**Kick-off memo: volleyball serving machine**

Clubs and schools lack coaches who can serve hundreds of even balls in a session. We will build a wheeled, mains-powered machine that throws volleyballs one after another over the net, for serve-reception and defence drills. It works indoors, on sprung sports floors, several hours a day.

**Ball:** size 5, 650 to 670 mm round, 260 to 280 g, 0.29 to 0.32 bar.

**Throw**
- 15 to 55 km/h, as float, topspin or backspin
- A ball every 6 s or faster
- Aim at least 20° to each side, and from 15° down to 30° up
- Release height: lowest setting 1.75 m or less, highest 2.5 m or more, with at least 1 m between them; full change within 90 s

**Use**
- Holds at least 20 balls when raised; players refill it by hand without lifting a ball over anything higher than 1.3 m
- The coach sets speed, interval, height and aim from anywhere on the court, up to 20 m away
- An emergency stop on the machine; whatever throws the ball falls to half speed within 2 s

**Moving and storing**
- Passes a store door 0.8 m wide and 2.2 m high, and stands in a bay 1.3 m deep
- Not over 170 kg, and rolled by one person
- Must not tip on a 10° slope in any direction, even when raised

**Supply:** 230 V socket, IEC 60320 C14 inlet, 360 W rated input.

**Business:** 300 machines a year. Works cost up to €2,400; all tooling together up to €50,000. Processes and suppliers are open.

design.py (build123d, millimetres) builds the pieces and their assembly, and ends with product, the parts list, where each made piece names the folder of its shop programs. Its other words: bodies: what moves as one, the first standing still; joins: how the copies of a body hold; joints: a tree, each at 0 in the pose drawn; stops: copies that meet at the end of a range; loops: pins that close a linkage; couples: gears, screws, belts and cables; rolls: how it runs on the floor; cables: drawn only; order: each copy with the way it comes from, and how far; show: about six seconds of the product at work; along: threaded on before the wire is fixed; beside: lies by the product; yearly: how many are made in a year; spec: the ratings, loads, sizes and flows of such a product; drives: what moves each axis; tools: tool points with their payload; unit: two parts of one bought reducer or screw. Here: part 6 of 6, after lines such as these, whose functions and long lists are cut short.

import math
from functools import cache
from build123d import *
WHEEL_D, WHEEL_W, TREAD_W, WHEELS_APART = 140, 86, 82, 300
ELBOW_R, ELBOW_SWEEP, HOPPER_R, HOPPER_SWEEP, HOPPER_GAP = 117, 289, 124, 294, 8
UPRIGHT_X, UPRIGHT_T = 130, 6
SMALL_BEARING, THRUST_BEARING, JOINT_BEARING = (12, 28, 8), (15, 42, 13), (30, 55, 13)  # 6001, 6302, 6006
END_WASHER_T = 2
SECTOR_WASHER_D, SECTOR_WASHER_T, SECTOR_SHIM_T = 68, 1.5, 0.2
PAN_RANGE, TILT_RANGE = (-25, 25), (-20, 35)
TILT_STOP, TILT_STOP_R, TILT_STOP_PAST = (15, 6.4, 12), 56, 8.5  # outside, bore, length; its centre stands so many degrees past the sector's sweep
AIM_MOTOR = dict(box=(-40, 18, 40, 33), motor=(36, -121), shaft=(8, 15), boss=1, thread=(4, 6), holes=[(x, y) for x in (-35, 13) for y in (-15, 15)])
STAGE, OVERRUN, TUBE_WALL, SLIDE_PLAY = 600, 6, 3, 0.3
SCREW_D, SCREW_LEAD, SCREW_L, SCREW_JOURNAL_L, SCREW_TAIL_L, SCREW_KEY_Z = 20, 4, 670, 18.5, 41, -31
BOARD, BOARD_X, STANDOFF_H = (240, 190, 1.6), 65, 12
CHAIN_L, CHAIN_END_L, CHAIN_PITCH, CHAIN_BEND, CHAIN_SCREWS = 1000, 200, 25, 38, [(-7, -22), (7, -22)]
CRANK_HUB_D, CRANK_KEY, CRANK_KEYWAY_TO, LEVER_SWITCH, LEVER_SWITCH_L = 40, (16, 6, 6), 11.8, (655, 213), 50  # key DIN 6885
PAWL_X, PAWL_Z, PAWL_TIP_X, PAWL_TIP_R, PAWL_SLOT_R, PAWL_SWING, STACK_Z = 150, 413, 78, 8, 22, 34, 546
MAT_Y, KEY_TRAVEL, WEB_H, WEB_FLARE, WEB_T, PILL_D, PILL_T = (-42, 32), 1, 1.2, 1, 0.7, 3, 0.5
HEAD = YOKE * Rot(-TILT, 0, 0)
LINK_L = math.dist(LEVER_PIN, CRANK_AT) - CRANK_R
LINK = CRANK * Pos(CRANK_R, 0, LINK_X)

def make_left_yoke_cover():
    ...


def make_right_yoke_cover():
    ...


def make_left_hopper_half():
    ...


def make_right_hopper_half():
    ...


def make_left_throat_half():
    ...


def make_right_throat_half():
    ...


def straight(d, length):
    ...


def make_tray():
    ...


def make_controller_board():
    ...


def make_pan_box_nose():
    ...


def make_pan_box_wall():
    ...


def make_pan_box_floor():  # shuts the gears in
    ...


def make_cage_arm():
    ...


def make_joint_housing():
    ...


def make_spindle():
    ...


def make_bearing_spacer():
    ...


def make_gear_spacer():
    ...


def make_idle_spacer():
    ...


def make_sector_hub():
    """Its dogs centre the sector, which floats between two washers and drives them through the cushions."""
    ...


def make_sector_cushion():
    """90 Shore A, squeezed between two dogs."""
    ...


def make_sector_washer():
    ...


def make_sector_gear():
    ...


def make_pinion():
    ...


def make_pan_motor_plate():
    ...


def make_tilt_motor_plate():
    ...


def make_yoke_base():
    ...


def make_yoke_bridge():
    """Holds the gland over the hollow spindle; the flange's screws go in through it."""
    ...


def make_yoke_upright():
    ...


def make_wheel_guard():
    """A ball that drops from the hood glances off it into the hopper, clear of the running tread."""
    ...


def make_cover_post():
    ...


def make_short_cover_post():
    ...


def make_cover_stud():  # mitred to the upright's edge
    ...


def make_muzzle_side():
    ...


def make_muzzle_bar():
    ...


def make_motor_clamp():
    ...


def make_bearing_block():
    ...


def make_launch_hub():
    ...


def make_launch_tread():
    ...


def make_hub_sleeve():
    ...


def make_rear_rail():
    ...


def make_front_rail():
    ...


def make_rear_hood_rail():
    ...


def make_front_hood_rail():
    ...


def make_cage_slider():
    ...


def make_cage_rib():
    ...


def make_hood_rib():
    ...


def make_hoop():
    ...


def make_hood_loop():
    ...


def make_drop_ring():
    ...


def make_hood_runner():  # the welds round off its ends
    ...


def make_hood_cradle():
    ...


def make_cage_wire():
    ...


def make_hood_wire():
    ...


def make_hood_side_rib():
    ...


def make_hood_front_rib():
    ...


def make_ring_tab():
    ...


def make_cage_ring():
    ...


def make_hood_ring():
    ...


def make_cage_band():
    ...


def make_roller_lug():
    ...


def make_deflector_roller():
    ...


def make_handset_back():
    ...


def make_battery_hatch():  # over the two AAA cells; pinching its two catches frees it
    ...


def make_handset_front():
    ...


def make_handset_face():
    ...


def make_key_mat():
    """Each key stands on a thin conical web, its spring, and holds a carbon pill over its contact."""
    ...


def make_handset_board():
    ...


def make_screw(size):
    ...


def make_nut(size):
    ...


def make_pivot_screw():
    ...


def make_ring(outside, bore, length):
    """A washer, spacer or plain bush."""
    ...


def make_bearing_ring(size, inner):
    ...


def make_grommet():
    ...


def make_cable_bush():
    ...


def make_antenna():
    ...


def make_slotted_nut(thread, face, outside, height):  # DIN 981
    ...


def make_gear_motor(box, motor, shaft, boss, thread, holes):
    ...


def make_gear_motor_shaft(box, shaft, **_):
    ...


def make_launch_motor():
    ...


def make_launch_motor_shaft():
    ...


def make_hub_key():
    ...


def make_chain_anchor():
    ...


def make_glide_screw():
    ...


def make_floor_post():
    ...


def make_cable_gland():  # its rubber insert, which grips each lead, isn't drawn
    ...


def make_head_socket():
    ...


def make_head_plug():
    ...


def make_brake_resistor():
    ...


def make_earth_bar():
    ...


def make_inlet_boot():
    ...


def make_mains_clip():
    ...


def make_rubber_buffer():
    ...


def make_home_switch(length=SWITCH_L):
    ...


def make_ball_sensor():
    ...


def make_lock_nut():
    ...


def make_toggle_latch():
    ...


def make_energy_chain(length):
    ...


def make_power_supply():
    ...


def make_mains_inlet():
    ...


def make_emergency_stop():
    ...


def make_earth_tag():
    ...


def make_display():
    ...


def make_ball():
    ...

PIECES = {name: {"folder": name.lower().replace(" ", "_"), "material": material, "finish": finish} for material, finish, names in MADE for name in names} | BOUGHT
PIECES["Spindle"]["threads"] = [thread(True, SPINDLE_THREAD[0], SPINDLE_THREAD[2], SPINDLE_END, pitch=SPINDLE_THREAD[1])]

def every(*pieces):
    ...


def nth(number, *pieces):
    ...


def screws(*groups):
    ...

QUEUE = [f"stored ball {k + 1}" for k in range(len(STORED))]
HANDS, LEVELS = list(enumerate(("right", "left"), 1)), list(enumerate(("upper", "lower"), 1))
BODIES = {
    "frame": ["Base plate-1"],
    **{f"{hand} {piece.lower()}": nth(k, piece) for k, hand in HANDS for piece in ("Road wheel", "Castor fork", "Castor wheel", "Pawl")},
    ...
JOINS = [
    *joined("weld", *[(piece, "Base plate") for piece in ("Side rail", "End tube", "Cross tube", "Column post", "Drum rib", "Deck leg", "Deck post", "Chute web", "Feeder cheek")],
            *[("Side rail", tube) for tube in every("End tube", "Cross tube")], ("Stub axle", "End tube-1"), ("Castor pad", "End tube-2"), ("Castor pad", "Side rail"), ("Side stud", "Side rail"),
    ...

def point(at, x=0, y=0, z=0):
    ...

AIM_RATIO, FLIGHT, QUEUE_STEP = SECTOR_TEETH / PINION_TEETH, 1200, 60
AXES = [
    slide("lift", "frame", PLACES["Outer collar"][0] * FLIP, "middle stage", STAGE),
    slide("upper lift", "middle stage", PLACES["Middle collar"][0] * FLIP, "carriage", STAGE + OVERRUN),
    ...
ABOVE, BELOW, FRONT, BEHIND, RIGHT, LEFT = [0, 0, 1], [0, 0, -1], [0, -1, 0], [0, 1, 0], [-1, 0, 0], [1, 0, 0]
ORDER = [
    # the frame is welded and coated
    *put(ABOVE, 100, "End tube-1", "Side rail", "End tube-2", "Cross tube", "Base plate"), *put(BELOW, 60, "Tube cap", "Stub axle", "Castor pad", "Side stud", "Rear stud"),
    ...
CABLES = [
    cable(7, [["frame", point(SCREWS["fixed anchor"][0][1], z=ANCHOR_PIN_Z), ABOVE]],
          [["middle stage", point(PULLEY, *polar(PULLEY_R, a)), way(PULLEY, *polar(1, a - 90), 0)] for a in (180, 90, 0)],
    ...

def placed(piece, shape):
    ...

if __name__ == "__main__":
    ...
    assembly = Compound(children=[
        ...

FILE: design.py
        *placed("Pan box nose", make_pan_box_nose()),  # Pan box nose
        *placed("Pan box wall", make_pan_box_wall()),  # Pan box wall
        *placed("Pan box floor", make_pan_box_floor()),  # Pan box floor
        *placed("Cage arm", make_cage_arm()),  # Cage arm
        *placed("Joint housing", make_joint_housing()),  # Joint housing
        *placed("Joint bearing inner", make_bearing_ring(JOINT_BEARING, True)),  # Joint bearing inner
        *placed("Joint bearing outer", make_bearing_ring(JOINT_BEARING, False)),  # Joint bearing outer
        *placed("Spindle", make_spindle()),  # Spindle
        *placed("Gear spacer", make_gear_spacer()),  # Gear spacer
        *placed("Idle spacer", make_idle_spacer()),  # Idle spacer
        *placed("Bearing spacer", make_bearing_spacer()),  # Bearing spacer
        *placed("Sector gear", make_sector_gear()),  # Sector gear
        *placed("Sector cushion", make_sector_cushion()),  # Sector cushion
        *placed("Sector hub", make_sector_hub()),  # Sector hub
        *placed("Sector washer", make_sector_washer()),  # Sector washer
        *placed("Sector shim", make_ring(42, JOINT_BEARING[0] + 0.1, SECTOR_SHIM_T)),  # Sector shim
        *placed("Spindle nut", make_slotted_nut(JOINT_BEARING[0], 38, 45, 7)),  # Spindle nut
        *placed("Pan motor plate", make_pan_motor_plate()),  # Pan motor plate
        *placed("Tilt motor plate", make_tilt_motor_plate()),  # Tilt motor plate
        *placed("Aim motor", make_gear_motor(**AIM_MOTOR)),  # Aim motor
        *placed("Aim motor shaft", make_gear_motor_shaft(**AIM_MOTOR)),  # Aim motor shaft
        *placed("Pinion", make_pinion()),  # Pinion
        *placed("Yoke base", make_yoke_base()),  # Yoke base
        *placed("Yoke bridge", make_yoke_bridge()),  # Yoke bridge
        *placed("Yoke gland", make_cable_gland()),  # Yoke gland
        *placed("Yoke upright", make_yoke_upright()),  # Yoke upright
        *placed("Right yoke cover", make_right_yoke_cover()),  # Right yoke cover
        *placed("Left yoke cover", make_left_yoke_cover()),  # Left yoke cover
        *placed("Right hopper half", make_right_hopper_half()),  # Right hopper half
        *placed("Left hopper half", make_left_hopper_half()),  # Left hopper half
        *placed("Cover post", make_cover_post()),  # Cover post
        *placed("Short cover post", make_short_cover_post()),  # Short cover post
        *placed("Cover stud", make_cover_stud()),  # Cover stud
        *placed("Hopper spacer", make_ring(12, 5.3, UPRIGHT_X - HOPPER_R)),  # Hopper spacer
        *placed("Wheel guard", make_wheel_guard()),  # Wheel guard
        *placed("Muzzle side", make_muzzle_side()),  # Muzzle side
        *placed("Muzzle bar", make_muzzle_bar()),  # Muzzle bar
        *placed("Right throat half", make_right_throat_half()),  # Right throat half
        *placed("Left throat half", make_left_throat_half()),  # Left throat half
        *placed("Motor clamp", make_motor_clamp()),  # Motor clamp
        *placed("Bearing block", make_bearing_block()),  # Bearing block
        *placed("Launch motor", make_launch_motor()),  # Launch motor
        *placed("Launch motor shaft", make_launch_motor_shaft()),  # Launch motor shaft
        *placed("Launch hub", make_launch_hub()),  # Launch hub
        *placed("Launch tread", make_launch_tread()),  # Launch tread
        *placed("Hub key", make_hub_key()),  # Hub key
        *placed("Hub sleeve", make_hub_sleeve()),  # Hub sleeve
        *placed("Hub bearing inner", make_bearing_ring(SMALL_BEARING, True)),  # Hub bearing inner
        *placed("Hub bearing outer", make_bearing_ring(SMALL_BEARING, False)),  # Hub bearing outer
        *placed("End washer", make_ring(15, 5.3, END_WASHER_T)),  # End washer
        *placed("Axle washer", make_ring(18, 6.4, 1.6)),  # Axle washer
        *placed("Rear rail", make_rear_rail()),  # Rear rail
        *placed("Front rail", make_front_rail()),  # Front rail
        *placed("Rear hood rail", make_rear_hood_rail()),  # Rear hood rail
        *placed("Front hood rail", make_front_hood_rail()),  # Front hood rail
        *placed("Cage slider", make_cage_slider()),  # Cage slider
        *placed("Hoop", make_hoop()),  # Hoop
        *placed("Drop ring", make_drop_ring()),  # Drop ring
        *placed("Ring tab", make_ring_tab()),  # Ring tab
        *placed("Cage wire", make_cage_wire()),  # Cage wire
        *placed("Cage rib", make_cage_rib()),  # Cage rib
        *placed("Hood rib", make_hood_rib()),  # Hood rib
        *placed("Hood wire", make_hood_wire()),  # Hood wire
        *placed("Cage ring", make_cage_ring()),  # Cage ring
        *placed("Hood ring", make_hood_ring()),  # Hood ring
        *placed("Cage band", make_cage_band()),  # Cage band
        *placed("Hood loop", make_hood_loop()),  # Hood loop
        *placed("Hood side rib", make_hood_side_rib()),  # Hood side rib
        *placed("Hood front rib", make_hood_front_rib()),  # Hood front rib
        *placed("Hood cradle", make_hood_cradle()),  # Hood cradle
        *placed("Hood runner", make_hood_runner()),  # Hood runner
        *placed("Roller lug", make_roller_lug()),  # Roller lug
        *placed("Deflector roller", make_deflector_roller()),  # Deflector roller
        *placed("Toggle latch", make_toggle_latch()),  # Toggle latch
        *placed("Energy chain", make_energy_chain(CHAIN_L)),  # Energy chain
        *placed("Chain end", make_energy_chain(CHAIN_END_L)),  # Chain end
        *placed("Cable gland", make_cable_gland()),  # Cable gland
        *placed("Cable bush", make_cable_bush()),  # Cable bush
        *placed("Ball", make_ball()),  # Ball
        *placed("Grommet", make_grommet()),  # Grommet
        *placed("Tray", make_tray()),  # Tray
        *placed("Power supply", make_power_supply()),  # Power supply
        *placed("Controller board", make_controller_board()),  # Controller board
        *placed("Standoff", make_ring(4.2, 3, STANDOFF_H)),  # Standoff
        *placed("Mains inlet", make_mains_inlet()),  # Mains inlet
        *placed("Inlet boot", make_inlet_boot()),  # Inlet boot
        *placed("Mains clip", make_mains_clip()),  # Mains clip
        *placed("Lead clip", make_mains_clip()),  # Lead clip
        *placed("Earth bar", make_earth_bar()),  # Earth bar
        *placed("Brake resistor", make_brake_resistor()),  # Brake resistor
        *placed("Emergency stop", make_emergency_stop()),  # Emergency stop
        *placed("Stop button nut", make_ring(29, 22, 6)),  # Stop button nut
        *placed("Handset back", make_handset_back()),  # Handset back
        *placed("Handset front", make_handset_front()),  # Handset front
        *placed("Handset face", make_handset_face()),  # Handset face
        *placed("Handset board", make_handset_board()),  # Handset board
        *placed("Key mat", make_key_mat()),  # Key mat
        *placed("Carbon pill", straight(PILL_D, PILL_T)),  # Carbon pill
        *placed("Battery hatch", make_battery_hatch()),  # Battery hatch
        *placed("Display", make_display()),  # Display
        *placed("Button screw M6x12", make_screw("ISO7380 M6x12")),  # Button screw M6x12
        *placed("Button screw M5x12", make_screw("ISO7380 M5x12")),  # Button screw M5x12
        *placed("Button screw M5x8", make_screw("ISO7380 M5x8")),  # Button screw M5x8
        *placed("Button screw M4x10", make_screw("ISO7380 M4x10")),  # Button screw M4x10
        *placed("Sheet screw 4.2x9.5", make_screw("TAPPING 4.2x9.5")),  # Sheet screw 4.2x9.5
        *placed("Nyloc nut M4", make_nut("ISO10511 M4")),  # Nyloc nut M4
        *placed("Button screw M4x16", make_screw("ISO7380 M4x16")),  # Button screw M4x16
        *placed("Sheet screw 2.9x13", make_screw("TAPPING 2.9x13")),  # Sheet screw 2.9x13
        *placed("Cap spacer", make_ring(10, 4.5, 3.8)),  # Cap spacer
        *placed("Button screw M4x6", make_screw("ISO7380 M4x6")),  # Button screw M4x6
        *placed("Button screw M6x16", make_screw("ISO7380 M6x16")),  # Button screw M6x16
        *placed("Nyloc nut M6", make_nut("ISO10511 M6")),  # Nyloc nut M6
        *placed("Button screw M4x12", make_screw("ISO7380 M4x12")),  # Button screw M4x12
        *placed("Button screw M3x10", make_screw("ISO7380 M3x10")),  # Button screw M3x10
        *placed("Nyloc nut M3", make_nut("ISO10511 M3")),  # Nyloc nut M3
        *placed("Antenna", make_antenna()),  # Antenna
        *placed("Lock nut", make_lock_nut()),  # Lock nut
        *placed("Earth tag", make_earth_tag()),  # Earth tag
        *placed("Set screw M4x6", make_screw("ISO4026 M4x6")),  # Set screw M4x6
        *placed("Pivot screw", make_pivot_screw()),  # Pivot screw
        *placed("Thin nut M6", make_nut("ISO4035 M6")),  # Thin nut M6
        *placed("Button screw M5x16", make_screw("ISO7380 M5x16")),  # Button screw M5x16
        *placed("Button screw M5x20", make_screw("ISO7380 M5x20")),  # Button screw M5x20
        *placed("Chain anchor", make_chain_anchor()),  # Chain anchor
        *placed("Cap screw M5x6", make_screw("ISO4762 M5x6")),  # Cap screw M5x6
        *placed("Button screw M3x5", make_screw("ISO7380 M3x5")),  # Button screw M3x5
        *placed("Button screw M4x30", make_screw("ISO7380 M4x30")),  # Button screw M4x30
        *placed("Button screw M5x50", make_screw("ISO7380 M5x50")),  # Button screw M5x50
        *placed("Button screw M4x8", make_screw("ISO7380 M4x8")),  # Button screw M4x8
        *placed("Rubber buffer", make_rubber_buffer()),  # Rubber buffer
        *placed("Tilt stop", make_ring(*TILT_STOP)),  # Tilt stop
        *placed("Button screw M6x25", make_screw("ISO7380 M6x25")),  # Button screw M6x25
        *placed("Home switch", make_home_switch()),  # Home switch
        *placed("Lever switch", make_home_switch(LEVER_SWITCH_L)),  # Lever switch
        *placed("Glide screw", make_glide_screw()),  # Glide screw
        *placed("Floor post", make_floor_post()),  # Floor post
        *placed("Aim socket", make_head_socket()),  # Aim socket
        *placed("Wheel socket", make_head_socket()),  # Wheel socket
        *placed("Aim plug", make_head_plug()),  # Aim plug
        *placed("Wheel plug", make_head_plug()),  # Wheel plug
        *placed("Countersunk screw M3x6", make_screw("ISO10642 M3x6")),  # Countersunk screw M3x6
        *placed("Button screw M6x20", make_screw("ISO7380 M6x20")),  # Button screw M6x20
        *placed("Set screw M6x10", make_screw("ISO4026 M6x10")),  # Set screw M6x10
        *placed("Cap screw M5x20", make_screw("ISO4762 M5x20")),  # Cap screw M5x20
        *placed("Cap screw M10x80", make_screw("ISO4762 M10x80")),  # Cap screw M10x80
        *placed("Button screw M5x45", make_screw("ISO7380 M5x45")),  # Button screw M5x45
        *placed("Ball sensor", make_ball_sensor()),  # Ball sensor
        *placed("Button screw M5x25", make_screw("ISO7380 M5x25")),  # Button screw M5x25
        *placed("Handset screw", make_screw("ISO7380 M2x10")),  # Handset screw
    ])

product = {
    "name": "Volleyball serving machine",
    "yearly": 300,
    "pieces": PIECES,
    "bodies": BODIES,
    "joins": JOINS,
    "joints": AXES,
    "stops": [{"joint": "lift", "at": 0, "between": ["Lead nut-1", "Thrust housing-1"]},
              {"joint": "lift", "at": STAGE, "between": ["Stop block-1", "Outer collar-1"]},
              {"joint": "upper lift", "at": 0, "between": ["Top flange-1", "Middle collar-1"]},
              {"joint": "upper lift", "at": STAGE + OVERRUN, "between": [screws("inner stops")[0], "Middle collar-1"]},
              *[{"joint": f"{hand} pawl", "at": a, "between": [f"Pawl-{k}", screws("pawl pins")[2 * k - 1]]} for k, hand in HANDS for a in (0, PAWL_SWING)]],
    "loops": [{"between": ["feed link", "feed lever"], "at": point(LINK, LINK_L), "axis": LEFT}],
    "couples": [{"follows": "lift screw", "drive": "lift", "ratio": -360 / SCREW_LEAD, "between": ["Lead screw-1", "Lead nut-1"], "unit": True},
                {"follows": "upper lift", "drive": "lift", "ratio": 1, "cable": True},
                *[{"follows": f"{joint} pinion", "drive": joint, "ratio": -AIM_RATIO, "between": nth(k, "Pinion", "Sector gear")} for k, joint in ((1, "pan"), (2, "tilt"))]],
    "rolls": {"along": FRONT, "wheels": [[f"{hand} road wheel", f"Road wheel-{k}"] for k, hand in HANDS]},
    "drives": [{"joint": "lift", "by": nth(1, "Lift motor", "Lift motor shaft"), "rated": 2200, "peak": 4400, "speed": 10, "brake": True},  # screw and worms lock themselves
               *[{"joint": joint, "by": nth(k, "Aim motor", "Aim motor shaft"), "rated": 30, "peak": 60, "speed": 20, "brake": True} for k, joint in ((1, "pan"), (2, "tilt"))],
               *[{"joint": f"{level} wheel", "by": nth(k, "Launch motor", "Launch motor shaft"), "rated": 0.38, "peak": 1.1, "speed": 18000} for k, level in LEVELS],
               {"joint": "feed", "by": nth(1, "Feed motor", "Feed motor shaft"), "rated": 35, "peak": 50, "speed": 78, "brake": True}],
    "tools": [{"on": "Muzzle bar-2", "at": point(HEAD, 0, 0, -WHEELS_APART / 2), "payload_kg": 0.28}],
    "cables": CABLES,
    "order": ORDER,
    "show": [{"move": {"lift": STAGE}, "seconds": 1.8},
             {"move": {"pan": PAN_RANGE[0], "tilt": -24, "feed": 180, "upper wheel": -720, "lower wheel": 720}, "seconds": 1.2},
             {"move": {"pan": PAN_RANGE[1], "tilt": 8, "feed": 360, "upper wheel": -2160, "lower wheel": 2160}, "seconds": 1.6},
             {"move": {"serve": FLIGHT, "upper wheel": -3240, "lower wheel": 3240}, "seconds": 0.7, "steady": True},
             {"move": {"pan": 0, "tilt": 0, "feed": 720, **dict.fromkeys(QUEUE, QUEUE_STEP)}, "seconds": 1}],
    "beside": every("Handset back", "Handset front", "Handset face", "Handset board", "Key mat", "Carbon pill", "Battery hatch", "Display", "Handset screw"),
    "spec": {"size": [1140, None, 2000], "grams": 170000, "volts": 230, "watts": 360},
}
